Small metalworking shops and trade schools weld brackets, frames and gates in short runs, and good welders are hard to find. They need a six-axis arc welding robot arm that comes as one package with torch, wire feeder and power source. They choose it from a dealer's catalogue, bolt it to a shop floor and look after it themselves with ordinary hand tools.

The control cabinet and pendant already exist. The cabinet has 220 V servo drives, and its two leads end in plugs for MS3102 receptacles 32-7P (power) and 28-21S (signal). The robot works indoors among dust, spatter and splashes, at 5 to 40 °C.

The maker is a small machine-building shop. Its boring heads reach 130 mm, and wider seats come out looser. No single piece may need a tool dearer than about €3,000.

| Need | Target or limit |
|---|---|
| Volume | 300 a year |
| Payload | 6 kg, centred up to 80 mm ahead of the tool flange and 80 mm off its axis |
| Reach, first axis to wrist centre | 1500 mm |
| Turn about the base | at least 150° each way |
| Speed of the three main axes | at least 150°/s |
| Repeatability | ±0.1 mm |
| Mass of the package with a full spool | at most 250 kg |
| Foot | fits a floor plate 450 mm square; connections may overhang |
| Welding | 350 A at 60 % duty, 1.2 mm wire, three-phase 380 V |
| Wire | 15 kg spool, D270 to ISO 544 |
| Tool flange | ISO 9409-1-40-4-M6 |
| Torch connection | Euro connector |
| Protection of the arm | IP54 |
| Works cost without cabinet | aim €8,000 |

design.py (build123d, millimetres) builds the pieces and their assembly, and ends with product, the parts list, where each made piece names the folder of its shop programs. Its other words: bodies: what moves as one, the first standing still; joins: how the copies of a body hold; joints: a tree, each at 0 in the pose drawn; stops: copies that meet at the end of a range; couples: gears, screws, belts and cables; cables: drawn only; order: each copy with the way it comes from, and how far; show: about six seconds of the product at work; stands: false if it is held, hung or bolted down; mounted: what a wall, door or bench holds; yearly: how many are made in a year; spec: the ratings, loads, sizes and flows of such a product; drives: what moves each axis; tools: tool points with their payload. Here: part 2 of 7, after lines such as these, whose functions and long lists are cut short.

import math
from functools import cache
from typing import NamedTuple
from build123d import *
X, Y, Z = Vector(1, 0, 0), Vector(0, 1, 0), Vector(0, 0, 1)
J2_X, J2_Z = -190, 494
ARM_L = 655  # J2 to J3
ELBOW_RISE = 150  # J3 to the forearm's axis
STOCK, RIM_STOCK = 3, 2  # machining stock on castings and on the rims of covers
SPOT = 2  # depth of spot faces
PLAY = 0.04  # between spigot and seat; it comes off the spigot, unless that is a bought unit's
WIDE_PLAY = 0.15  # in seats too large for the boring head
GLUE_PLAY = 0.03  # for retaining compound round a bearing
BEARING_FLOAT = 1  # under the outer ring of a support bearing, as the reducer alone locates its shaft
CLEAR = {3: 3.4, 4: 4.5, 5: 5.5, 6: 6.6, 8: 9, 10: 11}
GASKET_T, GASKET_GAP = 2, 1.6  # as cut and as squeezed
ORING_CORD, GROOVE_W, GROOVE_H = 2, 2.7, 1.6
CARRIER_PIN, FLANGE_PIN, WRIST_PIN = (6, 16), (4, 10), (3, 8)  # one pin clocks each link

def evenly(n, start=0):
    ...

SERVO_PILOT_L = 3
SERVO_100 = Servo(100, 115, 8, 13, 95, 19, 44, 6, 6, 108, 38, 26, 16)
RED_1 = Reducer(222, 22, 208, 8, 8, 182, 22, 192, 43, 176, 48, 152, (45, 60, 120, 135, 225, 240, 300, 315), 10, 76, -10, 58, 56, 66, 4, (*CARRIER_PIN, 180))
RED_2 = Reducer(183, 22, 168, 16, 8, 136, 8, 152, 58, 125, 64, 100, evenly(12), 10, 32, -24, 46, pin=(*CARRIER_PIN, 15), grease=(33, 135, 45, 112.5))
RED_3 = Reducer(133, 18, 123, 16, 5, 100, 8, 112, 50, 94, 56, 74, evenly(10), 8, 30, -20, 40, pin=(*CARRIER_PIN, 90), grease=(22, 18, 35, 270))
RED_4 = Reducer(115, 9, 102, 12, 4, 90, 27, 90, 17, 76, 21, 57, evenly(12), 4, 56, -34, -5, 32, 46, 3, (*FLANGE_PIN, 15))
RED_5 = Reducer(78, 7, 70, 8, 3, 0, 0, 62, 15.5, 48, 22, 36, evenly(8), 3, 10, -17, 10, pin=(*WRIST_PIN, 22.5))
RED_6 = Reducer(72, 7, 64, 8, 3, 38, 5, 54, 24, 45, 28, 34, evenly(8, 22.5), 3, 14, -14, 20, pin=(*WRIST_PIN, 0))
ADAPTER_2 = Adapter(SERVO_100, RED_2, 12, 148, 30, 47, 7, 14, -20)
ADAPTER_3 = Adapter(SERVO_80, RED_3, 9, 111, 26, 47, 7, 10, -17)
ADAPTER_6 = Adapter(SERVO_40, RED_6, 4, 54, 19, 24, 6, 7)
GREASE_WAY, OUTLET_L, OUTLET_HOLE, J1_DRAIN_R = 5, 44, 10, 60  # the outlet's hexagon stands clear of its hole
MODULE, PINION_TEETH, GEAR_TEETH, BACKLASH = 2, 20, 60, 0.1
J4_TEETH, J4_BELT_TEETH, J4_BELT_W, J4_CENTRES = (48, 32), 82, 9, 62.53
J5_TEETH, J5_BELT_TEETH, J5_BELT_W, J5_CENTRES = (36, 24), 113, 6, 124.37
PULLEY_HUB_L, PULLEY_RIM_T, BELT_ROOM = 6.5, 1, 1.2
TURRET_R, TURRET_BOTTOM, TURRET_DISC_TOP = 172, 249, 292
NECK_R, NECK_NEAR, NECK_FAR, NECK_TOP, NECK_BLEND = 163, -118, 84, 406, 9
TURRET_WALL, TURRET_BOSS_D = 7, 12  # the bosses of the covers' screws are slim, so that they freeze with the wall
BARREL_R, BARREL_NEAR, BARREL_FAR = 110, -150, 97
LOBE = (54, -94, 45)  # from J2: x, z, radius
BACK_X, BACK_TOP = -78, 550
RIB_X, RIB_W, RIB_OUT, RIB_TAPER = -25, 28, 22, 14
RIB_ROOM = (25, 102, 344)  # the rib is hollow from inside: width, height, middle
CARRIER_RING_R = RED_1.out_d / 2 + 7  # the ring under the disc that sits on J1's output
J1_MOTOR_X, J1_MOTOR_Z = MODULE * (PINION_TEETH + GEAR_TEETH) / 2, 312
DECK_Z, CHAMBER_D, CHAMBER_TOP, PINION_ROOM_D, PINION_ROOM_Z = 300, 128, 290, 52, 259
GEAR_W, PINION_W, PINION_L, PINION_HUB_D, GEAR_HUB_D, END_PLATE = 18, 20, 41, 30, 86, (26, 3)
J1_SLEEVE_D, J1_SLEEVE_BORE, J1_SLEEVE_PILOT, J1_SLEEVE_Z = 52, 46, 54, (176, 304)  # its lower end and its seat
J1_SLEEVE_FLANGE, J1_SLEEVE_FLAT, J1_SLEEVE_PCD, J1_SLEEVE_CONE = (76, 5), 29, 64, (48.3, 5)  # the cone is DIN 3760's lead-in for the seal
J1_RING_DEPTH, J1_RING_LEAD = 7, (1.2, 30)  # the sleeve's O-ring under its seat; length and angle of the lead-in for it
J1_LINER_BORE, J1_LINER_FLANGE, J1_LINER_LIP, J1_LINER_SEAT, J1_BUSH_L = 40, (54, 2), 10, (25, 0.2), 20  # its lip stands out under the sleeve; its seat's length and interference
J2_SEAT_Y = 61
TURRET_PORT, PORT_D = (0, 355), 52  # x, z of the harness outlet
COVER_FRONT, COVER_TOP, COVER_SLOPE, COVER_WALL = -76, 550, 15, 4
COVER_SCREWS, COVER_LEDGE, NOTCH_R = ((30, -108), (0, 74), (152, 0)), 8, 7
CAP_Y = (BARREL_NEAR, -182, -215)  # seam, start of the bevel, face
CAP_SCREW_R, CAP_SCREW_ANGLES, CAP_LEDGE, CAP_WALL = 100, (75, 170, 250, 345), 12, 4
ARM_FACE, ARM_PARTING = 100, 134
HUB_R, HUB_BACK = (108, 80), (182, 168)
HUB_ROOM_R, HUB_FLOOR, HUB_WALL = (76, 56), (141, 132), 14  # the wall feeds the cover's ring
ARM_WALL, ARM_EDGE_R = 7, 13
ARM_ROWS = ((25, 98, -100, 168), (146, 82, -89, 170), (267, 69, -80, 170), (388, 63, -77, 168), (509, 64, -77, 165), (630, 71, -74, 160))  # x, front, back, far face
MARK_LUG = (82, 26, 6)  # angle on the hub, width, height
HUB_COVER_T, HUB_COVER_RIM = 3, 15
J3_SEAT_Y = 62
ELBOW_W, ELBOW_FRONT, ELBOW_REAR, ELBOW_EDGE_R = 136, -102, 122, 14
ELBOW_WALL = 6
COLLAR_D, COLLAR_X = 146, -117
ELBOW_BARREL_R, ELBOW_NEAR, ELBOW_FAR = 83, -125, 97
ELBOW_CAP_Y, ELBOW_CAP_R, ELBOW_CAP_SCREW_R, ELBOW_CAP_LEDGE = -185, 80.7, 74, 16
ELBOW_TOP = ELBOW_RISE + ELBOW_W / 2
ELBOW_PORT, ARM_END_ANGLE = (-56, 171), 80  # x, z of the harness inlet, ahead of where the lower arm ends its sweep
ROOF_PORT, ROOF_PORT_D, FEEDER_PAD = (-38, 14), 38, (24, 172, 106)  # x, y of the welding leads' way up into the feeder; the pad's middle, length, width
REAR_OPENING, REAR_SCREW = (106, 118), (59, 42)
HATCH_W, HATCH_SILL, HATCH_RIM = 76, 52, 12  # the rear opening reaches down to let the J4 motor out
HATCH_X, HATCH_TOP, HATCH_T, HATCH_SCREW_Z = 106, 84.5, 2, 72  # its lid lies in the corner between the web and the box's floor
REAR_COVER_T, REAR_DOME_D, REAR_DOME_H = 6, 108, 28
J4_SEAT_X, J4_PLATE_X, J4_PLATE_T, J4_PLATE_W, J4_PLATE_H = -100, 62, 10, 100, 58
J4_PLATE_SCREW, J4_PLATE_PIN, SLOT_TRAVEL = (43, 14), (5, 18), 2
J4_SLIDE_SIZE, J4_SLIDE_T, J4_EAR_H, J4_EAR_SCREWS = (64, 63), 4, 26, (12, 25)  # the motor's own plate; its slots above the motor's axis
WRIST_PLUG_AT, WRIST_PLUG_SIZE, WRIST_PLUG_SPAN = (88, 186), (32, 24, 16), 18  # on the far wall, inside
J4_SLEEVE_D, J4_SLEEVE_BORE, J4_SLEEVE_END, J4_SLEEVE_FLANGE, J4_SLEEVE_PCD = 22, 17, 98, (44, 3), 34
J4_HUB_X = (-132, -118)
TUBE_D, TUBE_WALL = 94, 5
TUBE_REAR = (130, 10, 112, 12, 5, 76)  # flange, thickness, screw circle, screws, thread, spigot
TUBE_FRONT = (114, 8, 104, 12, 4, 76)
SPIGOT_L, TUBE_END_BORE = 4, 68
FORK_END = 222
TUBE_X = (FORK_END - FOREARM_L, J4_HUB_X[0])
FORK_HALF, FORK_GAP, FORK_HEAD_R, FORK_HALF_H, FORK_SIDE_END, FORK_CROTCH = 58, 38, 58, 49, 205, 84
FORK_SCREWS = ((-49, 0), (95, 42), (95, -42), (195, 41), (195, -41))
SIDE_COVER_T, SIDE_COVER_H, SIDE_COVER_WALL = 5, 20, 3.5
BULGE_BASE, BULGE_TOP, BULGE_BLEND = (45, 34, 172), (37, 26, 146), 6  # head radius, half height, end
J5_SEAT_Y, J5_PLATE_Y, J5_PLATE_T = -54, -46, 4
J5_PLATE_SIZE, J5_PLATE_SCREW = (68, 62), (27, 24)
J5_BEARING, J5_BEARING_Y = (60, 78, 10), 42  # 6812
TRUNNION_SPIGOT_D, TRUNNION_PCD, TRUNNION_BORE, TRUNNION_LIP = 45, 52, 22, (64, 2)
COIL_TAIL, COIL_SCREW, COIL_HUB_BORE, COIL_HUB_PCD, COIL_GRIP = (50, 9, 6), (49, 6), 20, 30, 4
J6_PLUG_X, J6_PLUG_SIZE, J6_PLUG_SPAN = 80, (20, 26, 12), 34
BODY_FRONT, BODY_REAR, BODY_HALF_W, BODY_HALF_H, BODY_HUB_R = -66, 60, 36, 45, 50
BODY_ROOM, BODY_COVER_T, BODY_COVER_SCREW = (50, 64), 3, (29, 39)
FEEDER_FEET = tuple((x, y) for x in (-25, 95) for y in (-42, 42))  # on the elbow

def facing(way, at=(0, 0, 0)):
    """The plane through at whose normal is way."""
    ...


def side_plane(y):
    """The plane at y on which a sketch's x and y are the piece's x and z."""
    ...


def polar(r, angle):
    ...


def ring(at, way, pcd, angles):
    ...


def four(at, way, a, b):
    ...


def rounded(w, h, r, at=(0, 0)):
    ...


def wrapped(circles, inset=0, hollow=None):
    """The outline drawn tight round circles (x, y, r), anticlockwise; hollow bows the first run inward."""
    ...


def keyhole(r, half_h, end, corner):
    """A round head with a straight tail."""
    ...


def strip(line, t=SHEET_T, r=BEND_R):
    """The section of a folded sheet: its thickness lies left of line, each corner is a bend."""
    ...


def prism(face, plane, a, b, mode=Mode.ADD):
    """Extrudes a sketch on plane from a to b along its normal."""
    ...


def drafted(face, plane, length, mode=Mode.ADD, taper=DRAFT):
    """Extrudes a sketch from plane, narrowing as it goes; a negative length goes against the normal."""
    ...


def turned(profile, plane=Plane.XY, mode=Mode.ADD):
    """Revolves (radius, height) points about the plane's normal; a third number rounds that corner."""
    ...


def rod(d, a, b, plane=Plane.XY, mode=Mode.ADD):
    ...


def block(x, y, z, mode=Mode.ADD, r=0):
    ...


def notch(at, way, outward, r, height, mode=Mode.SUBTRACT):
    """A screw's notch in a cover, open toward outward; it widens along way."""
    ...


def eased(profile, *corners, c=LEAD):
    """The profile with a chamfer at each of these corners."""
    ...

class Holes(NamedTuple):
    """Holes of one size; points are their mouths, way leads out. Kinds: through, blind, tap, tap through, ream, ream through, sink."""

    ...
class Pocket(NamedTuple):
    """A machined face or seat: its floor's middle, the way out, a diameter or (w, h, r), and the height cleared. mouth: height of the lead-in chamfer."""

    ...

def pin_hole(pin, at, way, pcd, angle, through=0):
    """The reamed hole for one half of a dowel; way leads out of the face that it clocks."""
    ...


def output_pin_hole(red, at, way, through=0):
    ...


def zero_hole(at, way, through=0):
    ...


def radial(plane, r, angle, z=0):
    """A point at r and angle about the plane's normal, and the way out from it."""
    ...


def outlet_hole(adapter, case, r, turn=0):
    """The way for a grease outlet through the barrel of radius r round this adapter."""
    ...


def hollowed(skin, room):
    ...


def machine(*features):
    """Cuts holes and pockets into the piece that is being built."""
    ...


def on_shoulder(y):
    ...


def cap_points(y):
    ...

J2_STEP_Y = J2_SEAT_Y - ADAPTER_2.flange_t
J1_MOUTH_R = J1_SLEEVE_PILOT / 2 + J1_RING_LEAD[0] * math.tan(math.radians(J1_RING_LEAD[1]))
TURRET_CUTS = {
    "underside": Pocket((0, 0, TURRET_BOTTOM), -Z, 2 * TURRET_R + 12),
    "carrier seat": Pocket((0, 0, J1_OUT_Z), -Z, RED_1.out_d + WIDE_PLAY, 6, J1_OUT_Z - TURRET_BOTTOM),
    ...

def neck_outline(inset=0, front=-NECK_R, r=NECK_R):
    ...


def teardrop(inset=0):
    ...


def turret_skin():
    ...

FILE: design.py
@cache
def turret_casting():
    wall, bottom, shoulder = TURRET_WALL, TURRET_BOTTOM - STOCK - 1, side_plane(0).shift_origin(on_shoulder(0))
    boss = CARRIER_RING_R
    with BuildPart() as room:
        prism(neck_outline(wall, -NECK_R - 5), Plane.XY, TURRET_DISC_TOP + 1, NECK_TOP - wall)
        prism(neck_outline(wall + 1, BACK_X + 3), Plane.XY, NECK_TOP - wall - 1, NECK_TOP + 1)
        drafted(rounded(*RIB_ROOM[:2], 9, (RIB_X, RIB_ROOM[2])), side_plane(NECK_NEAR + wall + 1), RIB_OUT, taper=RIB_TAPER)
        prism(teardrop(wall + 2), shoulder, -(J2_STEP_Y - 25), -BARREL_NEAR + STOCK + 1)
        prism(rounded(50, 50, 25, (J2_X + LOBE[0], J2_Z + LOBE[1] - 8)), side_plane(0), -70, 0)
        rod(ADAPTER_2.boss_d + 2 - 2 * STOCK, 0, BARREL_FAR + STOCK + 1, facing(Y, on_shoulder(0)))  # the seat is cast full, so that it feeds from its end
        turned([(0, 280), (boss, 280), (boss - 3, DECK_Z), (42, DECK_Z), (40, J1_SLEEVE_Z[1] + STOCK), (0, J1_SLEEVE_Z[1] + STOCK)], mode=Mode.SUBTRACT)
        prism(rounded(102, 102, 10, (J1_MOTOR_X + 1, 0)), Plane.XY, 280, J1_MOTOR_Z + STOCK, Mode.SUBTRACT)
        for x, y in COVER_SCREWS:
            rod(TURRET_BOSS_D, NECK_TOP - 22, NECK_TOP + 2, Plane.XY.shift_origin((x, y, 0)), Mode.SUBTRACT)
        for p in cap_points(BARREL_NEAR):
            rod(TURRET_BOSS_D, -22, STOCK + 2, facing(-Y, Vector(p) + Vector(J2_X, 0, J2_Z)), Mode.SUBTRACT)
    with BuildPart() as groove:  # lightens the disc from below
        turned([(boss, bottom), (TURRET_R - 8, bottom), (TURRET_R - 9, TURRET_DISC_TOP - 10, 6), (boss, TURRET_DISC_TOP - 8, 6)])
        rod(PINION_ROOM_D + 16, bottom, TURRET_DISC_TOP, Plane.XY.shift_origin((J1_MOTOR_X, 0, 0)), Mode.SUBTRACT)
    with BuildPart() as casting:
        add(turret_skin())
        add([room.part, groove.part], mode=Mode.SUBTRACT)
        r, bore = CHAMBER_D / 2 - STOCK, J1_SLEEVE_PILOT / 2 - STOCK
        turned([(0, bottom), (r, bottom), (r, CHAMBER_TOP - STOCK, 4), (bore, CHAMBER_TOP - STOCK), (bore, J1_MOTOR_Z), (0, J1_MOTOR_Z)], mode=Mode.SUBTRACT)
        rod(PINION_ROOM_D - 2 * STOCK, PINION_ROOM_Z + STOCK, J1_MOTOR_Z + 10, Plane.XY.shift_origin((J1_MOTOR_X, 0, 0)), Mode.SUBTRACT)
    return casting.part


@cache
def make_turret():
    with BuildPart() as turret:
        add(turret_casting())
        machine(*TURRET_CUTS.values())
        turned([(0, -J1_RING_LEAD[0]), (J1_SLEEVE_PILOT / 2, -J1_RING_LEAD[0]), (J1_MOUTH_R, 0), (0, 0)], Plane.XY.offset(J1_SLEEVE_Z[1]), Mode.SUBTRACT)  # lead-in for the sleeve's O-ring
    return turret.part


COVER_Z = NECK_TOP + GASKET_GAP
TURRET_COVER_CUTS = {
    "rim": Pocket((45, -17, COVER_Z), -Z, (260, 224, 10)),
    "screw holes": Holes([(x, y, COVER_Z) for x, y in COVER_SCREWS], -Z, CLEAR[5], COVER_LEDGE + 1),
    "spot faces": Holes([(x, y, COVER_Z + COVER_LEDGE + SPOT + 1) for x, y in COVER_SCREWS], Z, 11, SPOT + 1, "sink"),
}


def cover_body(inset, bottom):
    """The J1 motor cover's outside, or its room."""
    roof = Plane((COVER_FRONT, 0, COVER_TOP - inset), x_dir=Y, z_dir=Vector(math.sin(math.radians(COVER_SLOPE)), 0, math.cos(math.radians(COVER_SLOPE))))
    with BuildPart() as body:
        drafted(neck_outline(inset, COVER_FRONT + 1), Plane.XY.offset(bottom), COVER_TOP - bottom + 10, taper=1.2)
        split(bisect_by=roof, keep=Keep.BOTTOM)
        chamfer(body.faces().sort_by(Axis.Z)[-1].edges(), 6 - inset / 2)
    return body.part


COVER_NOTCHES = list(zip(COVER_SCREWS, (-Y, Y, X)))


@cache
def turret_cover_skin():
    with BuildPart() as skin:
        add(cover_body(0, COVER_Z - RIM_STOCK))
        for (x, y), outward in COVER_NOTCHES:
            notch((x, y, COVER_Z + COVER_LEDGE + SPOT), Z, outward, NOTCH_R, COVER_TOP - COVER_Z)
    return skin.part


@cache
def turret_cover_casting():
    bottom = COVER_Z - RIM_STOCK
    with BuildPart() as room:
        add(cover_body(COVER_WALL, bottom - 0.5))
        for (x, y), outward in COVER_NOTCHES:
            notch((x, y, bottom - 1), Z, outward, NOTCH_R + COVER_WALL, COVER_TOP - bottom)
    return hollowed(turret_cover_skin(), room.part)


@cache
def make_turret_cover():
    with BuildPart() as cover:
        add(turret_cover_casting())
        machine(*TURRET_COVER_CUTS.values())
    return cover.part


SHOULDER_CAP_CUTS = {
    "rim": Pocket((0, CAP_Y[0], -16), Y, (236, 266, 10)),
    "screw holes": Holes(cap_points(CAP_Y[0]), Y, CLEAR[5], CAP_LEDGE + 1),
    "spot faces": Holes(cap_points(CAP_Y[0] - CAP_LEDGE - SPOT - 1), -Y, 10, SPOT + 1, "sink"),
}
CAP_SECTIONS = ([(0, 0, 107.4), (54, -94, 42.4)], [(-1, 0, 105.4), (53, -94, 41)], [(2, 4, 72), (43, -82, 26)])


def cap_body(inset, ys):
    return loft([side_plane(y) * wrapped(s, inset, sag) for s, y, sag in zip(CAP_SECTIONS, ys, (0.2, 1, 9))], ruled=True)


@cache
def shoulder_cap_skin():
    with BuildPart() as skin:
        cap_body(0, (CAP_Y[0] + RIM_STOCK, *CAP_Y[1:]))
        for p in cap_points(CAP_Y[0] - CAP_LEDGE - SPOT):
            notch(p, -Y, Vector(p[0], 0, p[2]), NOTCH_R, 70)
    return skin.part


@cache
def shoulder_cap_casting():
    rim = CAP_Y[0] + RIM_STOCK
    with BuildPart() as room:
        cap_body(CAP_WALL + 1, (rim + 0.5, CAP_Y[1] + 1.5, CAP_Y[2] + CAP_WALL))
        for p in cap_points(rim + 1):
            notch(p, -Y, Vector(p[0], 0, p[2]), NOTCH_R + CAP_WALL, 70)
    return hollowed(shoulder_cap_skin(), room.part)


@cache
def make_shoulder_cap():
    with BuildPart() as cap:
        add(shoulder_cap_casting())
        machine(*SHOULDER_CAP_CUTS.values())
    return cap.part


# ---------------------------------------------------------------- lower arm
HUBS = ((0, RED_2, J2_SEAT_Y + RED_2.out_z), (ARM_L, RED_3, J3_SEAT_Y + RED_3.out_z))  # x, reducer, y of its output face


def hub_cuts(k):
    (x, red, out_y), name = HUBS[k], ("shoulder", "elbow")[k]
    bolts, middle, (way_r, way_angle) = ring((x, out_y, 0), Y, red.out_pcd, red.out_angles), (HUB_FLOOR[k] - out_y) / 2, red.grease[:2]
    (inlet, outward), zero = radial(facing(Y, (x, out_y, 0)), HUB_R[k], way_angle, middle), (-X, -Z)[k]
    nipple = Holes([inlet], outward, 8, 8, "tap")
    return {
        f"{name} face": Pocket((x, ARM_FACE, 0), -Y, 2 * HUB_R[k] + 4),
        f"{name} recess": Pocket((x, out_y - 4, 0), -Y, red.body_d + 4, out_y - 3 - ARM_FACE),
        f"{name} seat": Pocket((x, out_y, 0), -Y, red.out_d + PLAY, 5, 4),
        f"{name} screw holes": Holes(bolts, -Y, CLEAR[red.out_screw], HUB_FLOOR[k] - out_y + 2),
        f"{name} cover face": Pocket((x, HUB_BACK[k], 0), Y, 2 * HUB_R[k]),
        f"{name} spot faces": Holes([(p.X, HUB_FLOOR[k] + 1, p.Z) for p in bolts], Y, 2 * red.out_screw - 2, SPOT + 1, "sink"),
        f"{name} cover threads": Holes(ring((x, HUB_BACK[k], 0), Y, 2 * HUB_ROOM_R[k] + HUB_COVER_RIM, evenly(6, 30)), Y, 4, 8, "tap"),
        f"{name} pin hole": output_pin_hole(red, (x, out_y, 0), -Y),
        # Grease goes in at the hub's rim, through the output and the gearing, and out at the motor's end
        f"{name} grease port": Holes(ring((x, out_y, 0), Y, 2 * way_r, (way_angle,)), -Y, GREASE_WAY, middle, "blind"),
        f"{name} grease way": Holes([inlet], outward, nipple.drill[0], HUB_R[k] - way_r + 1, "blind"),
        f"{name} grease inlet": nipple,
        f"{name} zero hole": zero_hole(Vector(x, ARM_FACE + 10, 0) + zero * (HUB_R[k] - 0.6), zero),
    }


ARM_CUTS = {**hub_cuts(0), **hub_cuts(1)}


def arm_section(x, front, back, far, inset=0):
    r, near, lean = ARM_EDGE_R, ARM_FACE + 2, 1.2
    corners = [(near + r, back + r + lean, r), (ARM_PARTING, back + r, r), (far - r, back + r + lean, r), (far - r, front - r - lean, r), (ARM_PARTING, front - r, r), (near + r, front - r - lean, r)]
    return Plane.YZ.offset(x) * wrapped(corners, inset)


@cache
def arm_skin():
    with BuildPart() as skin:
        loft([arm_section(*row) for row in ARM_ROWS])
        for (x, red, out_y), r, back, room in zip(HUBS, HUB_R, HUB_BACK, HUB_ROOM_R):
            near, top, recess = ARM_FACE - STOCK, back + STOCK, red.body_d / 2 - 1
            turned([(0, out_y - 4 - STOCK), (recess - 1, out_y - 4 - STOCK, 3), (recess, near), (r - 1, near), (r, ARM_PARTING), (r - 0.6, top - 18), (room + HUB_COVER_RIM + 1, top), (0, top)], facing(Y, (x, 0, 0)))
            turned([(0, near - 1), (recess - 0.5, near - 1), (recess - 1.5, out_y - 4 - STOCK - 0.5, 3), (0, out_y - 4 - STOCK - 0.5)], facing(Y, (x, 0, 0)), Mode.SUBTRACT)
        angle, width, height = MARK_LUG
        for length in (ARM_PARTING - ARM_FACE - 2, -20):  # lug that shows the lean of J2
            drafted(Rot(0, 0, angle) * rounded(24, width, 3, (HUB_R[0] + height - 12, 0)), side_plane(ARM_PARTING), length, taper=2)
    return skin.part


@cache
def arm_casting():
    with BuildPart() as room:
        loft([arm_section(*row, ARM_WALL) for row in ARM_ROWS])
        for (x, red, _), floor in zip(HUBS, HUB_FLOOR):
            rod(red.body_d + 26, ARM_FACE - 5, floor, facing(Y, (x, 0, 0)), Mode.SUBTRACT)
        for k, (x, _, _) in enumerate(HUBS):
            r, top, wide = HUB_ROOM_R[k], HUB_BACK[k] + STOCK + 1, HUB_R[k] - HUB_WALL
            turned([(0, HUB_FLOOR[k]), (wide, HUB_FLOOR[k], 5), (wide, top - 19, 5), (r, top - 19), (r, top), (0, top)], facing(Y, (x, 0, 0)))
    return hollowed(arm_skin(), room.part)


@cache
def make_lower_arm():
    with BuildPart() as arm:
        add(arm_casting())
        machine(*ARM_CUTS.values())
    return arm.part


# ---------------------------------------------------------------- elbow
def on_j4(x):
    return (x, 0, ELBOW_RISE)


J3_STEP_Y = J3_SEAT_Y - ADAPTER_3.flange_t
J4_MOTOR_Z = ELBOW_RISE - J4_CENTRES
J4_SLOTS = [(j * J4_PLATE_SCREW[0], z) for j in (-1, 1) for z in J4_EAR_SCREWS]
HATCH_HALF, HATCH_LOW = HATCH_W / 2 + HATCH_RIM, HATCH_SILL - HATCH_RIM
HATCH_SCREWS = [(j * (HATCH_HALF - HATCH_RIM / 2), z) for j in (-1, 1) for z in (HATCH_LOW + HATCH_RIM / 2, HATCH_SCREW_Z)]
ELBOW_CUTS = {
    "barrel end": Pocket((0, ELBOW_FAR, 0), Y, 2 * ELBOW_BARREL_R + 10),
    "barrel mouth": Pocket((0, ELBOW_FAR - 13, 0), Y, RED_3.flange_d + 9, 14),
    "J3 seat": Pocket((0, J3_STEP_Y, 0), Y, RED_3.flange_d + WIDE_PLAY, ELBOW_FAR - 12 - J3_STEP_Y, ELBOW_FAR - 13 - J3_STEP_Y),
    "motor way": Pocket((0, J3_STEP_Y - 19, 0), Y, ADAPTER_3.boss_d + 1, 20),
    "harness inlet": Pocket((ELBOW_PORT[0], ELBOW_W / 2 - ELBOW_WALL - 1, ELBOW_PORT[1]), Y, PORT_D, ELBOW_WALL + 2),
    "connector holes": Holes([(WRIST_PLUG_AT[0] + i * WRIST_PLUG_SPAN / 2, ELBOW_W / 2, WRIST_PLUG_AT[1]) for i in (-1, 1)], Y, CLEAR[3], ELBOW_WALL + 0.5),
    "J3 threads": Holes(ring((0, J3_STEP_Y, 0), Y, RED_3.pcd, evenly(RED_3.n, 180 / RED_3.n)), Y, RED_3.screw, 10, "tap"),
    "cap face": Pocket((0, ELBOW_NEAR, 0), -Y, 2 * ELBOW_BARREL_R + 10),
    "cap threads": Holes(ring((0, ELBOW_NEAR, 0), -Y, 2 * ELBOW_CAP_SCREW_R, evenly(4)), -Y, 4, 10, "tap"),
    "collar face": Pocket(on_j4(COLLAR_X), -X, COLLAR_D + 10, STOCK + 4),
    "J4 seat": Pocket(on_j4(J4_SEAT_X), -X, RED_4.flange_d + 6, J4_SEAT_X - COLLAR_X + 1),
    "J4 pilot": Pocket(on_j4(J4_SEAT_X + 17), -X, RED_4.pilot_d, 18, 17),
    "J4 threads": Holes(ring(on_j4(J4_SEAT_X), -X, RED_4.pcd, evenly(RED_4.n, 180 / RED_4.n)), -X, RED_4.screw, 9, "tap"),
    "rear face": Pocket(on_j4(ELBOW_REAR), X, (ELBOW_W + 14, ELBOW_W + 14, 10)),
    "hatch seat": Pocket((HATCH_X, 0, HATCH_TOP - 28), X, (2 * HATCH_HALF + 22, 56, 10), ELBOW_REAR + STOCK + 1 - HATCH_X),
    "plate seat": Pocket((J4_PLATE_X, 0, ELBOW_RISE - 10), X, (J4_PLATE_W + 4, 98, 10.5)),
    "rear threads": Holes(four(on_j4(ELBOW_REAR), X, *REAR_SCREW), X, 4, 9, "tap"),
    "hatch threads": Holes([(HATCH_X, y, z) for y, z in HATCH_SCREWS], X, 4, 8, "tap"),
    "motor plate threads": Holes([(J4_PLATE_X, y, J4_MOTOR_Z + z) for y, z in J4_SLOTS], X, 4, 9, "tap"),
    "bearing plate threads": Holes(four(on_j4(J4_PLATE_X), X, *J4_PLATE_SCREW), X, 5, 10, "tap"),
    "bearing plate pin holes": Holes(ring(on_j4(J4_PLATE_X), X, 2 * J4_PLATE_SCREW[0], evenly(2)), X, J4_PLATE_PIN[0], J4_PLATE_PIN[1] - J4_PLATE_T + 0.5, "ream"),
    "feeder pad": Pocket((FEEDER_PAD[0], 0, ELBOW_TOP), Z, (FEEDER_PAD[1] + 20, FEEDER_PAD[2] + 18, 10)),
    "roof port": Pocket((*ROOF_PORT, ELBOW_TOP - ELBOW_WALL - 4), Z, ROOF_PORT_D, ELBOW_WALL + 5),
    "feeder threads": Holes([(x, y, ELBOW_TOP) for x, y in FEEDER_FEET], Z, 6, 11, "tap"),
    "key way": Holes([(J4_PLATE_X + J4_PLATE_T + 1 + PULLEY_HUB_L / 2, 0, ELBOW_TOP)], Z, 8, ELBOW_WALL + 5),  # to the pulley's set screw
    "grease outlet": outlet_hole(ADAPTER_3, facing(Y, (0, J3_SEAT_Y, 0)), ELBOW_BARREL_R + 2, 180),
    "J3 zero hole": zero_hole((ELBOW_BARREL_R - 1.6, ELBOW_FAR - 7, 0), X),
    "J4 zero hole": zero_hole((COLLAR_X + 7, COLLAR_D / 2, ELBOW_RISE), Y),
}


def elbow_web(r, front, rear, top, inset=0):
    return wrapped([(0, 0, r), (rear - 12, top - 12, 12), (front + 12, top - 12, 12)], inset)


def elbow_gusset(inset):
    """The flowing body between the J3 barrel and the box."""
    rows = ((64 - inset, 84.5, -98, 106, 99), (0, 86, -100, 108, 101), (-36, 85, -94, 106, 99), (-112 + 2 * inset, 78, -52, 60, 70))
    return loft([side_plane(y) * elbow_web(*row, inset) for y, *row in rows], ruled=True, mode=Mode.PRIVATE)


@cache
def elbow_skin():
    rear, top, middle = ELBOW_REAR + STOCK, ELBOW_TOP - 1.5, side_plane(0)
    with BuildPart() as box:
        low, half, r = ELBOW_RISE - ELBOW_W / 2, ELBOW_W / 2, ELBOW_EDGE_R
        section = [(half - r, low + r + 1.2, r), (half - r, top - r - 1.2, r), (0, top - r, r), (r - half, top - r - 1.2, r), (r - half, low + r + 1.2, r), (0, low + r, r)]
        prism(wrapped(section), Plane.YZ, ELBOW_FRONT + 16, rear)
        loft([Plane.YZ.offset(x) * wrapped(section, inset) for x, inset in ((ELBOW_FRONT + 16, 0), (ELBOW_FRONT + 7, 3), (ELBOW_FRONT, 11))], ruled=True)
    with BuildPart() as skin:
        add(box.part)
        r, front = COLLAR_D / 2, COLLAR_X - STOCK
        turned([(0, front - 1.5), (r, front), (r, ELBOW_FRONT + 2, 3), (r - 14, ELBOW_FRONT + 20), (0, ELBOW_FRONT + 20)], facing(X, on_j4(0)))
        r = ELBOW_BARREL_R
        turned([(0, ELBOW_NEAR - STOCK), (r - 2.3, ELBOW_NEAR - STOCK), (r, 0), (r - 1.8, ELBOW_FAR + STOCK), (0, ELBOW_FAR + STOCK)], facing(Y))
        add(elbow_gusset(0))
        half, low = HATCH_HALF - 5, HATCH_LOW + 5  # the frame round the hatch
        prism(wrapped([(0, low - 1, 6), (half, low, 6), (half, J4_MOTOR_Z, 6), (-half, J4_MOTOR_Z, 6), (-half, low, 6)]), Plane.YZ, J4_PLATE_X + 10, HATCH_X + STOCK)
        for way in (1, -1):  # pad of the feeder
            drafted(rounded(FEEDER_PAD[1] + 4, 12, 1, (FEEDER_PAD[0], ELBOW_TOP + STOCK - 5.5)), middle, way * (FEEDER_PAD[2] / 2 + 1))
    return skin.part

@cache
def elbow_casting():
    wall, inside = ELBOW_WALL, ELBOW_W - 2 * ELBOW_WALL
    with BuildPart() as room:
        prism(rounded(inside, inside - 4, ELBOW_EDGE_R - 5, (0, ELBOW_RISE - 0.8)), Plane.YZ, J4_SEAT_X + 15, ELBOW_REAR - 14)
        prism(rounded(*REAR_OPENING, 10, (0, ELBOW_RISE - 0.8)), Plane.YZ, ELBOW_REAR - 16, ELBOW_REAR + 10)
        prism(rounded(HATCH_W, 50, 6, (0, HATCH_SILL + 25)), Plane.YZ, J4_PLATE_X + 8, ELBOW_REAR + 10)
        add(elbow_gusset(wall))
        loft([side_plane(y) * elbow_web(*row, wall) for y, *row in ((-35, 85, -94, 106, 99), (-57, 81, -79, 90, 99))], ruled=True)
        prism(rounded(90, 44, 8, (0, 76)), side_plane(0), 20, 57)  # way for the J3 leads
        r, ring_y = ELBOW_BARREL_R - wall, J3_STEP_Y - 17
        rod(2 * ELBOW_BARREL_R + 1, ring_y, ELBOW_FAR, facing(Y), Mode.SUBTRACT)
        way = (ADAPTER_3.boss_d + 1) / 2 - STOCK  # the seat is cast full, so that it feeds from its end
        turned([(0, ELBOW_NEAR - 10), (r - 2.4, ELBOW_NEAR - 10), (r, 0), (r - 1, ring_y), (way, ring_y), (way, ELBOW_FAR + 10), (0, ELBOW_FAR + 10)], facing(Y))
        pilot, seat = RED_4.pilot_d / 2 - STOCK, RED_4.flange_d / 2
        turned([(0, COLLAR_X - 10), (seat, COLLAR_X - 10), (seat, J4_SEAT_X - STOCK, 3), (pilot, J4_SEAT_X - STOCK), (pilot, -60), (0, -60)], facing(X, on_j4(0)))
        for j in (-1, 1):  # lugs of J4's bearing plate and motor plate
            prism(rounded(36, 84, 6, (j * (J4_PLATE_SCREW[0] + 11.5), ELBOW_RISE - 18)), Plane.YZ, J4_PLATE_X - 16, J4_PLATE_X + STOCK, Mode.SUBTRACT)
        for x, y in FEEDER_FEET:
            rod(18, ELBOW_TOP - 18, ELBOW_TOP, Plane.XY.shift_origin((x, y, 0)), Mode.SUBTRACT)
        for p in ELBOW_CUTS["cap threads"].points:
            rod(16, -20, 12, facing(-Y, p), Mode.SUBTRACT)
        for p in ELBOW_CUTS["hatch threads"].points:
            rod(HATCH_RIM - 1, -15, 0, facing(X, p), Mode.SUBTRACT)
    return hollowed(elbow_skin(), room.part)


@cache
def make_elbow_housing():
    with BuildPart() as housing:
        add(elbow_casting())
        machine(*ELBOW_CUTS.values())
    return housing.part


ELBOW_CAP_CUTS = {
    "rim": Pocket((0, ELBOW_NEAR, 0), Y, 2 * ELBOW_BARREL_R + 10),
    "screw holes": Holes(ELBOW_CUTS["cap threads"].points, Y, CLEAR[4], ELBOW_CAP_LEDGE + 1),
    "spot faces": Holes([p - Y * (ELBOW_CAP_LEDGE + SPOT + 1) for p in ELBOW_CUTS["cap threads"].points], -Y, 9, SPOT + 1, "sink"),
}


@cache
def elbow_cap_skin():
    r, h = ELBOW_CAP_R, ELBOW_NEAR - ELBOW_CAP_Y
    with BuildPart() as skin:
        turned([(0, -RIM_STOCK), (r, -RIM_STOCK), (r - 1.5, h - 8, 4), (r - 9, h), (0, h)], facing(-Y, (0, ELBOW_NEAR, 0)))
        for p in ELBOW_CAP_CUTS["spot faces"].points:
            notch(p + Y, -Y, Vector(p.X, 0, p.Z), NOTCH_R - 1, h)
    return skin.part


@cache
def elbow_cap_casting():
    r, h = ELBOW_CAP_R - CAP_WALL, ELBOW_NEAR - ELBOW_CAP_Y
    with BuildPart() as room:
        turned([(0, -3), (r, -3), (r - 2, h - CAP_WALL, 8), (0, h - CAP_WALL)], facing(-Y, (0, ELBOW_NEAR, 0)))
        for p in ELBOW_CAP_CUTS["screw holes"].points:
            notch(p + Y * 4, -Y, Vector(p.X, 0, p.Z), NOTCH_R - 1.5 + CAP_WALL, h + 4)
    return hollowed(elbow_cap_skin(), room.part)


@cache
def make_elbow_cap():
    with BuildPart() as cap:
        add(elbow_cap_casting())
        machine(*ELBOW_CAP_CUTS.values())
    return cap.part


AIR_STUB_AT = (-30, 30)  # y, z on the rear cover
REAR_COVER_CUTS = {
    "rim": Pocket((0, 0, 0), -X, (ELBOW_W + 14, ELBOW_W + 14, 10)),
    "screw holes": Holes(four((0, 0, 0), X, *REAR_SCREW), -X, CLEAR[4], REAR_COVER_T + 1),
    "spot faces": Holes(four((REAR_COVER_T + 2, 0, 0), X, *REAR_SCREW), X, 9, 3, "sink"),
    "breather thread": Holes([(REAR_DOME_H, *AIR_STUB_AT)], X, 6, 6, "tap through"),
}


@cache
def rear_cover_skin():
    r = REAR_DOME_D / 2
    with BuildPart() as skin:
        drafted(rounded(ELBOW_W - 1, ELBOW_W - 3, ELBOW_EDGE_R, (0, -0.8)), Plane.YZ.offset(-RIM_STOCK), REAR_COVER_T + RIM_STOCK, taper=6)
        turned([(0, 0), (r + 1, 0), (r - 1, REAR_DOME_H, 7), (0, REAR_DOME_H)], facing(X))
    return skin.part


@cache
def rear_cover_casting():
    r, h = REAR_DOME_D / 2, REAR_DOME_H - 5
    with BuildPart() as room:
        turned([(0, -3), (r - 3, -3), (r - 5, h, 4), (0, h)], facing(X))
    return hollowed(rear_cover_skin(), room.part)


@cache
def make_rear_cover():
    with BuildPart() as cover:
        add(rear_cover_casting())
        machine(*REAR_COVER_CUTS.values())
    return cover.part


def make_j4_hatch():
    """Its short leg lies under the box's floor and ends at the rear cover; it is bedded in sealant"""
    with BuildPart() as hatch:
        prism(strip([(ELBOW_REAR - HATCH_X - 0.4, 0), (0, 0), (0, HATCH_LOW - HATCH_TOP)], HATCH_T, HATCH_T), side_plane(0), -HATCH_HALF, HATCH_HALF)
        fillet(hatch.edges().filter_by(Axis.X).group_by(Axis.Z)[0], HATCH_RIM / 2)
        machine(Holes([(HATCH_T, y, z - HATCH_TOP) for y, z in HATCH_SCREWS], X, CLEAR[4], HATCH_T))
    return hatch.part


# ---------------------------------------------------------------- forearm tube, along z from the fork to the J4 hub
TUBE_L = TUBE_X[1] - TUBE_X[0]
TUBE_HOLES = {
    "fork screws": Holes(ring((0, 0, 0), Z, TUBE_FRONT[2], evenly(TUBE_FRONT[3], 15)), -Z, CLEAR[TUBE_FRONT[4]], TUBE_FRONT[1] + 1),
    "hub screws": Holes(ring((0, 0, TUBE_L), Z, TUBE_REAR[2], evenly(TUBE_REAR[3], 15)), Z, CLEAR[TUBE_REAR[4]], TUBE_REAR[1] + 1),
    "fork pin": pin_hole(FLANGE_PIN, (0, 0, 0), -Z, TUBE_FRONT[2], 270, TUBE_FRONT[1] + 1),
    "hub pin": pin_hole(FLANGE_PIN, (0, 0, TUBE_L), Z, TUBE_REAR[2], 0),
}


def tube_profile(stock=0):
    """The finished tube, or with stock its casting."""
    (d0, t0, *_, s0), (d1, t1, *_, s1), r, bore, lean = TUBE_FRONT, TUBE_REAR, TUBE_D / 2, TUBE_END_BORE / 2, 0.75 * stock
    a, b, inner = -SPIGOT_L - stock, TUBE_L + SPIGOT_L + stock, r - TUBE_WALL
    points = [(bore, a - lean), (s0 / 2 - PLAY / 2 + stock, a), (s0 / 2 - PLAY / 2 + stock, -stock - lean), (d0 / 2 + stock, -stock), (d0 / 2 + stock, t0 + stock / 2), (r, t0 + stock / 2 + lean),
              (r, TUBE_L - t1 - stock / 2 - lean), (d1 / 2 + stock, TUBE_L - t1 - stock / 2), (d1 / 2 + stock, TUBE_L + stock), (s1 / 2 - PLAY / 2 + stock, TUBE_L + stock + lean), (s1 / 2 - PLAY / 2 + stock, b), (bore, b + lean),
              (bore, TUBE_L - 5), (inner, TUBE_L - 22), (inner, 22), (bore, 5)]
    return points if stock else eased(points, 1, 3, 8, 10)


@cache
def make_forearm_tube():
    with BuildPart() as tube:
        turned(tube_profile())
        machine(*TUBE_HOLES.values())
    return tube.part


# ---------------------------------------------------------------- fork and wrist body
J5_RECESS_Y = J5_SEAT_Y + RED_5.flange_t
COIL_SCREWS = [(COIL_SCREW[0], j * COIL_SCREW[1]) for j in (-1, 1)]
J6_PLUG_SCREWS = [(J6_PLUG_X, j * J6_PLUG_SPAN / 2) for j in (-1, 1)]
J5_SEAT_DEPTH = FORK_HALF - J5_BEARING_Y + BEARING_FLOAT
FORK_CUTS = {
    "near face": Pocket((75, -FORK_HALF, 0), -Y, (290, 130, 10)),
    "reducer seat": Pocket((0, J5_RECESS_Y, 0), -Y, RED_5.flange_d + 2, FORK_HALF + J5_RECESS_Y + 1),
    "reducer pilot": Pocket((0, -FORK_GAP + 1, 0), -Y, RED_5.body_d + PLAY, -FORK_GAP + 2 - J5_RECESS_Y, -FORK_GAP + 1 - J5_RECESS_Y),
    "motor plate seat": Pocket((J5_CENTRES, J5_PLATE_Y, 0), -Y, (J5_PLATE_SIZE[0] + 4, J5_PLATE_SIZE[1] + 2, 7), FORK_HALF + J5_PLATE_Y + 1),
    "reducer threads": Holes(ring((0, J5_RECESS_Y, 0), -Y, RED_5.pcd, evenly(RED_5.n, 22.5)), -Y, RED_5.screw, -J5_RECESS_Y - FORK_GAP, "tap through"),
    "motor plate threads": Holes(four((J5_CENTRES, J5_PLATE_Y, 0), -Y, *J5_PLATE_SCREW), -Y, 4, 9, "tap through"),
    "near cover threads": Holes([(x, -FORK_HALF, z) for x, z in FORK_SCREWS], -Y, 3, 7, "tap"),
    "far face": Pocket((75, FORK_HALF, 0), Y, (290, 130, 10)),
    "bearing seat": Pocket((0, FORK_HALF - J5_SEAT_DEPTH, 0), Y, J5_BEARING[1] + GLUE_PLAY, J5_SEAT_DEPTH + 1, J5_SEAT_DEPTH),
    "bearing relief": Pocket((0, FORK_GAP - 1, 0), Y, J5_BEARING[1] - 5, 6),
    "far cover threads": Holes([(x, FORK_HALF, z) for x, z in FORK_SCREWS], Y, 3, 7, "tap"),
    "coil threads": Holes([(x, FORK_HALF, z) for x, z in COIL_SCREWS + J6_PLUG_SCREWS], Y, 3, 7, "tap"),
    "end face": Pocket((FORK_END, 0, 0), X, TUBE_FRONT[0] + 12, STOCK + 3),
    "tube seat": Pocket((FORK_END - SPIGOT_L - 1, 0, 0), X, TUBE_FRONT[5], SPIGOT_L + 2, SPIGOT_L + 1),
    "tube threads": Holes(ring((FORK_END, 0, 0), X, TUBE_FRONT[2], evenly(TUBE_FRONT[3], 15)), X, TUBE_FRONT[4], 9, "tap"),
    "pin hole": pin_hole(FLANGE_PIN, (FORK_END, 0, 0), X, TUBE_FRONT[2], 270),
    "zero hole": zero_hole((0, (FORK_GAP + FORK_HALF) / 2, -FORK_HEAD_R - 0.2), -Z),
}


def fork_outline(inset=0):
    return keyhole(FORK_HEAD_R - inset, FORK_HALF_H - inset, FORK_SIDE_END - inset, 6)


@cache
def fork_skin():
    r, end = TUBE_FRONT[0] / 2, FORK_END + STOCK
    with BuildPart() as skin:
        for way in (1, -1):
            drafted(fork_outline(-1), side_plane(0), way * (FORK_HALF + RIM_STOCK))
        turned([(0, 135), (FORK_HALF_H - 3, 135), (r, 186, 60), (r, end), (0, end + 3)], facing(X))
    return skin.part


@cache
def fork_casting():
    wall, out = 6, FORK_HALF + 3
    with BuildPart() as casting:
        add(fork_skin())
        block((-80, FORK_CROTCH), (-FORK_GAP, FORK_GAP), (-80, 80), Mode.SUBTRACT, r=6)
        front, rear = FORK_CROTCH + wall, FORK_SIDE_END - 2
        prism(rounded(rear - front, 2 * (FORK_HALF_H - wall), 8, ((front + rear) / 2, 0)), side_plane(0), -FORK_HALF + 12, FORK_GAP, Mode.SUBTRACT)
        prism(rounded(86, 66, 10, (front + 45, 0)), side_plane(0), -out, 0, Mode.SUBTRACT)  # far window
        prism(rounded(44, 56, 5, (J5_CENTRES, 0)), side_plane(0), 0, out, Mode.SUBTRACT)  # way for the J5 motor
        rod(RED_5.body_d - 2 * STOCK, 0, out, side_plane(0), Mode.SUBTRACT)
        rod(J5_BEARING[1] - 5 - 2 * STOCK, -out, 0, side_plane(0), Mode.SUBTRACT)
        rod(TUBE_END_BORE, rear - 6, FORK_END + 10, facing(X), Mode.SUBTRACT)
    return casting.part


@cache
def make_fork():
    with BuildPart() as fork:
        add(fork_casting())
        machine(*FORK_CUTS.values())
    return fork.part


SIDE_COVER_CUTS = {
    "rim": Pocket((75, 0, 0), Y, (290, 130, 10)),
    "screw holes": Holes([(x, 0, z) for x, z in FORK_SCREWS], Y, CLEAR[3], SIDE_COVER_T + 1),
    "spot faces": Holes([(x, -SIDE_COVER_T - 3, z) for x, z in FORK_SCREWS], -Y, 6.5, 5, "sink"),
}


def bulge(inset, low, high):
    with BuildPart(mode=Mode.PRIVATE) as dome:
        loft([side_plane(-y) * keyhole(r - inset, h - inset, end - inset, 10) for y, (r, h, end) in ((low, BULGE_BASE), (high, BULGE_TOP))], ruled=True)
        fillet(dome.faces().sort_by(Axis.Y)[0].edges(), BULGE_BLEND - inset)
    return dome.part


@cache
def side_cover_skin():
    with BuildPart() as skin:
        drafted(fork_outline(0.3), side_plane(RIM_STOCK), SIDE_COVER_T + RIM_STOCK, taper=6)
        add(bulge(0, SIDE_COVER_T - 0.5, SIDE_COVER_H))
    return skin.part


@cache
def side_cover_casting():
    return hollowed(side_cover_skin(), bulge(SIDE_COVER_WALL - 1, -RIM_STOCK - 0.5, SIDE_COVER_H - SIDE_COVER_WALL))


@cache
def make_side_cover():
    with BuildPart() as cover:
        add(side_cover_casting())
        machine(*SIDE_COVER_CUTS.values())
    return cover.part


J5_OUT_Y = J5_SEAT_Y + RED_5.out_z
BODY_CUTS = {
    "near face": Pocket((0, -BODY_HALF_W, 0), -Y, 96),
    "output seat": Pocket((0, J5_OUT_Y, 0), -Y, RED_5.out_d + PLAY, 5, BODY_HALF_W + J5_OUT_Y),
    "output screw holes": Holes(ring((0, J5_OUT_Y, 0), Y, RED_5.out_pcd, RED_5.out_angles), -Y, CLEAR[3], 10),
    "far face": Pocket((0, BODY_HALF_W, 0), Y, 96),
    "trunnion seat": Pocket((0, J5_OUT_Y + 8, 0), Y, TRUNNION_SPIGOT_D, BODY_HALF_W - J5_OUT_Y - 7, BODY_HALF_W - J5_OUT_Y - 8),
    "trunnion threads": Holes(ring((0, BODY_HALF_W, 0), Y, TRUNNION_PCD, evenly(6)), Y, 3, 8, "tap through"),
    "front face": Pocket((BODY_FRONT, 0, 0), -X, (90, 110, 10)),
    "adapter seat": Pocket((BODY_FRONT + 18, 0, 0), -X, ADAPTER_6.boss_d + PLAY, 19, 18),
    "reducer threads": Holes(ring((BODY_FRONT, 0, 0), -X, RED_6.pcd, evenly(RED_6.n, 22.5)), -X, RED_6.screw, 7, "tap"),
    "rear face": Pocket((BODY_REAR, 0, 0), X, (90, 110, 10)),
    "cover threads": Holes(four((BODY_REAR, 0, 0), X, *BODY_COVER_SCREW), X, 3, 7, "tap"),
    "pin hole": output_pin_hole(RED_5, (0, J5_OUT_Y, 0), -Y),
    "J5 zero hole": zero_hole((0, 22, 0.5 - BODY_HUB_R), -Z),
    "J6 zero hole": zero_hole((BODY_FRONT + 8, BODY_HALF_W - 0.5, 0), Y),
}


@cache
def wrist_skin():
    front, rear = BODY_FRONT - STOCK, BODY_REAR + STOCK
    with BuildPart() as skin:
        for way in (1, -1):
            drafted(rounded(rear - front, 2 * BODY_HALF_H, 2, ((front + rear) / 2, 0)), side_plane(0), way * (BODY_HALF_W - 0.5))
        r, half = BODY_HUB_R, BODY_HALF_W + RIM_STOCK
        turned([(0, -half), (r - 8, -half), (r - 0.7, 6 - half), (r, 0), (r - 0.7, half - 6), (r - 8, half), (0, half)], facing(Y))
    return skin.part


@cache
def wrist_casting():
    with BuildPart() as casting:
        add(wrist_skin())
        prism(rounded(*BODY_ROOM, 5, (3, 0)), Plane.YZ, BODY_FRONT + 16, BODY_REAR + 10, Mode.SUBTRACT)
        rod(ADAPTER_6.boss_d - 2 * STOCK, BODY_FRONT - 10, BODY_FRONT + 17, facing(X), Mode.SUBTRACT)
        rod(TRUNNION_SPIGOT_D - 2 * STOCK, 0, BODY_HALF_W + 5, facing(Y), Mode.SUBTRACT)
    return casting.part


@cache
def make_wrist_body():
    with BuildPart() as body:
        add(wrist_casting())
        machine(*BODY_CUTS.values())
    return body.part


# ---------------------------------------------------------------- J1 gears
def gear_outline(teeth):
    """Involute teeth, 20 degrees, the first on +x."""
    pitch = MODULE * teeth / 2
    base, tip, root = pitch * math.cos(math.radians(20)), pitch + MODULE, pitch - 1.25 * MODULE
    involute = lambda r: math.tan(a := math.acos(min(base / r, 1))) - a
    half = lambda r: math.degrees((math.pi * MODULE / 2 - BACKLASH) / (2 * pitch) + involute(pitch) - involute(r))
    start, edges = max(base, root), []
    radii = [start + (tip - start) * k / 5 for k in range(6)]
    for a in evenly(teeth):
        up, down = [Vector(polar(r, a - half(r))) for r in radii], [Vector(polar(r, a + half(r))) for r in radii[::-1]]
        edges += [Edge.make_spline(up), Edge.make_three_point_arc(up[-1], polar(tip, a), down[0]), Edge.make_spline(down)]
        feet = polar(root, a + half(start)), polar(root, a + 360 / teeth - half(start))
        edges.append(Edge.make_three_point_arc(feet[0], polar(root, a + 180 / teeth), feet[1]))
        if start > root:
            edges += [Edge.make_line(down[-1], feet[0]), Edge.make_line(feet[1], polar(start, a + 360 / teeth - half(start)))]
    return Face(Wire(edges))


def keyway(servo):
    """Width of a hub's keyway (DIN 6885) and its reach from the axis."""
    return servo.key + 0.04, servo.shaft_d / 2 + 0.47 * servo.key


def cut_keyway(servo, a, b):
    width, reach = keyway(servo)
    block((0, reach), (-width / 2, width / 2), (a, b), Mode.SUBTRACT)


GEAR_HUB_L, GEAR_RECESS = 5, 3
GEAR_TIP, PINION_TIP = MODULE * (GEAR_TEETH + 2) / 2, MODULE * (PINION_TEETH + 2) / 2
GEAR_HOLES = Holes(ring((0, 0, GEAR_HUB_L + GEAR_W), Z, RED_1.in_pcd, evenly(6)), Z, CLEAR[RED_1.in_screw], GEAR_HUB_L + GEAR_W - GEAR_RECESS + 0.4)
GEAR_PROFILE = eased([(RED_1.in_d / 2 + PLAY / 2, 0), (GEAR_HUB_D / 2, 0), (GEAR_HUB_D / 2, GEAR_HUB_L), (GEAR_TIP, GEAR_HUB_L), (GEAR_TIP, GEAR_HUB_L + GEAR_W),
                      (RED_1.bore / 2, GEAR_HUB_L + GEAR_W), (RED_1.bore / 2, GEAR_RECESS), (RED_1.in_d / 2 + PLAY / 2, GEAR_RECESS)], 0, 2, 5)
PINION_PROFILE = eased([(SERVO_100.shaft_d / 2 + 0.01, 0), (PINION_HUB_D / 2, 0), (PINION_HUB_D / 2, PINION_L - PINION_W), (PINION_TIP, PINION_L - PINION_W), (PINION_TIP, PINION_L), (SERVO_100.shaft_d / 2 + 0.01, PINION_L)], 0, 1, 2, 5)


@cache
def make_centre_gear():
    with BuildPart() as gear:
        turned(GEAR_PROFILE)
        prism(gear_outline(GEAR_TEETH), Plane.XY, -1, GEAR_HUB_L + GEAR_W + 1, Mode.INTERSECT)
        machine(GEAR_HOLES)
    return gear.part


@cache
def make_pinion():
    with BuildPart() as pinion:
        turned(PINION_PROFILE)
        prism(gear_outline(PINION_TEETH), Plane.XY, -1, PINION_L + 1, Mode.INTERSECT)
        cut_keyway(SERVO_100, -1, PINION_L + 1)
    return pinion.part


def disc(d, t, bore=0):
    with BuildPart() as part:
        with BuildSketch():
            Circle(d / 2)
            if bore:
                Circle(bore / 2, mode=Mode.SUBTRACT)
        extrude(amount=t)
    return part.part


def revolved(profile, *features):
    with BuildPart() as part:
        turned(profile)
        machine(*features)
    return part.part


def make_pinion_plate():
    return disc(*END_PLATE, CLEAR[SERVO_100.end_screw])


# The J1 sleeve shields the harness from the gears, and is the shaft of the reducer's lower seal; z = 0 is its seat
J1_SLEEVE_L, J1_PILOT_L, J1_TRACK_L, J1_UNDERCUT = J1_SLEEVE_Z[1] - J1_SLEEVE_Z[0], J1_SLEEVE_Z[1] - CHAMBER_TOP, 25, (53.2, 2)
J1_GROOVE_R, J1_GROOVE_Z = J1_SLEEVE_PILOT / 2 - GROOVE_H, (-J1_RING_DEPTH - GROOVE_W / 2, -J1_RING_DEPTH + GROOVE_W / 2)  # its O-ring closes the grease room
J1_SLEEVE_PROFILE = eased([(J1_SLEEVE_BORE / 2, -J1_SLEEVE_L), (J1_SLEEVE_CONE[0] / 2, -J1_SLEEVE_L), (J1_SLEEVE_D / 2, J1_SLEEVE_CONE[1] - J1_SLEEVE_L), (J1_SLEEVE_D / 2, -J1_PILOT_L),
                           (J1_SLEEVE_PILOT / 2 - PLAY / 2, 2 - J1_PILOT_L), (J1_SLEEVE_PILOT / 2 - PLAY / 2, J1_GROOVE_Z[0]), (J1_GROOVE_R, J1_GROOVE_Z[0]), (J1_GROOVE_R, J1_GROOVE_Z[1]),
                           (J1_SLEEVE_PILOT / 2 - PLAY / 2, J1_GROOVE_Z[1]), (J1_SLEEVE_PILOT / 2 - PLAY / 2, -J1_UNDERCUT[1]), (J1_UNDERCUT[0] / 2, -J1_UNDERCUT[1]), (J1_UNDERCUT[0] / 2, 0),
                           (J1_SLEEVE_FLANGE[0] / 2, 0), (J1_SLEEVE_FLANGE[0] / 2, J1_SLEEVE_FLANGE[1]), (J1_SLEEVE_BORE / 2, J1_SLEEVE_FLANGE[1])], 13, 14)
J1_SLEEVE_CUTS = {"flat": Pocket((J1_SLEEVE_FLAT + 12, 0, -0.5), Z, (24, J1_SLEEVE_FLANGE[0], 7), J1_SLEEVE_FLANGE[1] + 1),
                  "screw holes": Holes([(p.X, p.Y, J1_SLEEVE_FLANGE[1]) for p in TURRET_CUTS["sleeve threads"].points], Z, CLEAR[5], J1_SLEEVE_FLANGE[1])}


def make_j1_sleeve():
    return revolved(J1_SLEEVE_PROFILE, *J1_SLEEVE_CUTS.values())


# The liner keeps the harness off the sleeve's steel, and ends in a flared lip below it; z = 0 is the sleeve's top
J1_LINER_END, J1_LINER_R, J1_LINER_SEAT_R = -J1_SLEEVE_FLANGE[1] - J1_SLEEVE_L - J1_LINER_LIP, J1_SLEEVE_BORE / 2 - 0.2, (J1_SLEEVE_BORE + J1_LINER_SEAT[1]) / 2
J1_LINER_PROFILE = eased([(J1_LINER_R - 1.2, J1_LINER_END), (J1_LINER_R, J1_LINER_END), (J1_LINER_R, -J1_LINER_SEAT[0] - 2), (J1_LINER_SEAT_R, -J1_LINER_SEAT[0]), (J1_LINER_SEAT_R, 0), (J1_LINER_FLANGE[0] / 2, 0),
                          (J1_LINER_FLANGE[0] / 2, J1_LINER_FLANGE[1]), (J1_LINER_BORE / 2, J1_LINER_FLANGE[1]), (J1_LINER_BORE / 2, J1_LINER_END + J1_LINER_LIP)], 1, 7)


def make_j1_liner():
    return revolved(J1_LINER_PROFILE)


# ---------------------------------------------------------------- motor adapters
def case_angles(red):
    return evenly(red.n, 180 / red.n)


def adapter_profile(a):
    rim, boss, recess, pilot, way = a.reducer.flange_d / 2 - 0.2, a.boss_d / 2 - PLAY / 2, a.reducer.pilot_d / 2 + PLAY / 2, a.servo.pilot_d / 2 + PLAY / 2, a.reducer.in_d / 2 + 2
    floor, motor = -a.reducer.pilot_l - 0.5, SERVO_PILOT_L + 0.5 - a.length
    rim += 0.2 if a is not ADAPTER_6 else 0  # J2 and J3 are centred on the rim, J6 on the boss
    return eased([(pilot, -a.length), (boss, -a.length), (boss, -a.flange_t), (rim, -a.flange_t), (rim, 0), (recess, 0), (recess, floor), (a.seal_d / 2, floor),
                  (a.seal_d / 2, floor - a.seal_w), (way, floor - a.seal_w), (way, motor), (pilot, motor)], 0, 1, 3, 5, 7)


def adapter_holes(a):
    holes = {"case screws": Holes(ring((0, 0, 0), Z, a.reducer.pcd, case_angles(a.reducer)), Z, CLEAR[a.reducer.screw], a.flange_t + 0.3),
             "motor threads": Holes(ring((0, 0, -a.length), -Z, a.servo.pcd, evenly(4, 45)), -Z, a.servo.screw, a.thread_l, "tap")}
    if a.outlet_z:
        (r, angle), floor = a.reducer.grease[2:], -a.reducer.pilot_l - 0.5
        rim, outward = radial(Plane.XY, a.boss_d / 2, angle, a.outlet_z)
        holes.update({"grease port": Holes([(*polar(r, angle), floor)], Z, GREASE_WAY - 1, floor - a.outlet_z, "blind"),
                      "grease way": Holes([rim], outward, GREASE_WAY, a.boss_d / 2 - r + 1, "blind"), "grease outlet": Holes([rim], outward, 6, 8, "tap")})
    return holes


def make_j2_adapter():
    return revolved(adapter_profile(ADAPTER_2), *adapter_holes(ADAPTER_2).values())


def make_j3_adapter():
    return revolved(adapter_profile(ADAPTER_3), *adapter_holes(ADAPTER_3).values())


def make_j6_adapter():
    return revolved(adapter_profile(ADAPTER_6), *adapter_holes(ADAPTER_6).values())


# ---------------------------------------------------------------- J4 drive; z = 0 of the hub is the reducer's output face
J4_HUB_BACK, J4_HUB_FACE = J4_SEAT_X - RED_4.out_z - J4_HUB_X[1], J4_SEAT_X - RED_4.out_z - J4_HUB_X[0]
J4_HUB_WEB = J4_HUB_FACE - SPIGOT_L - 0.5
J4_HUB_PROFILE = eased([(J4_SLEEVE_D / 2, 0), (RED_4.out_d / 2 + PLAY / 2, 0), (RED_4.out_d / 2 + PLAY / 2, J4_HUB_BACK), (COLLAR_D / 2, J4_HUB_BACK), (COLLAR_D / 2, J4_HUB_FACE),
                        (TUBE_REAR[5] / 2, J4_HUB_FACE), (TUBE_REAR[5] / 2, J4_HUB_WEB), (J4_SLEEVE_D / 2, J4_HUB_WEB)], 2, 3, 4, 5, 7)
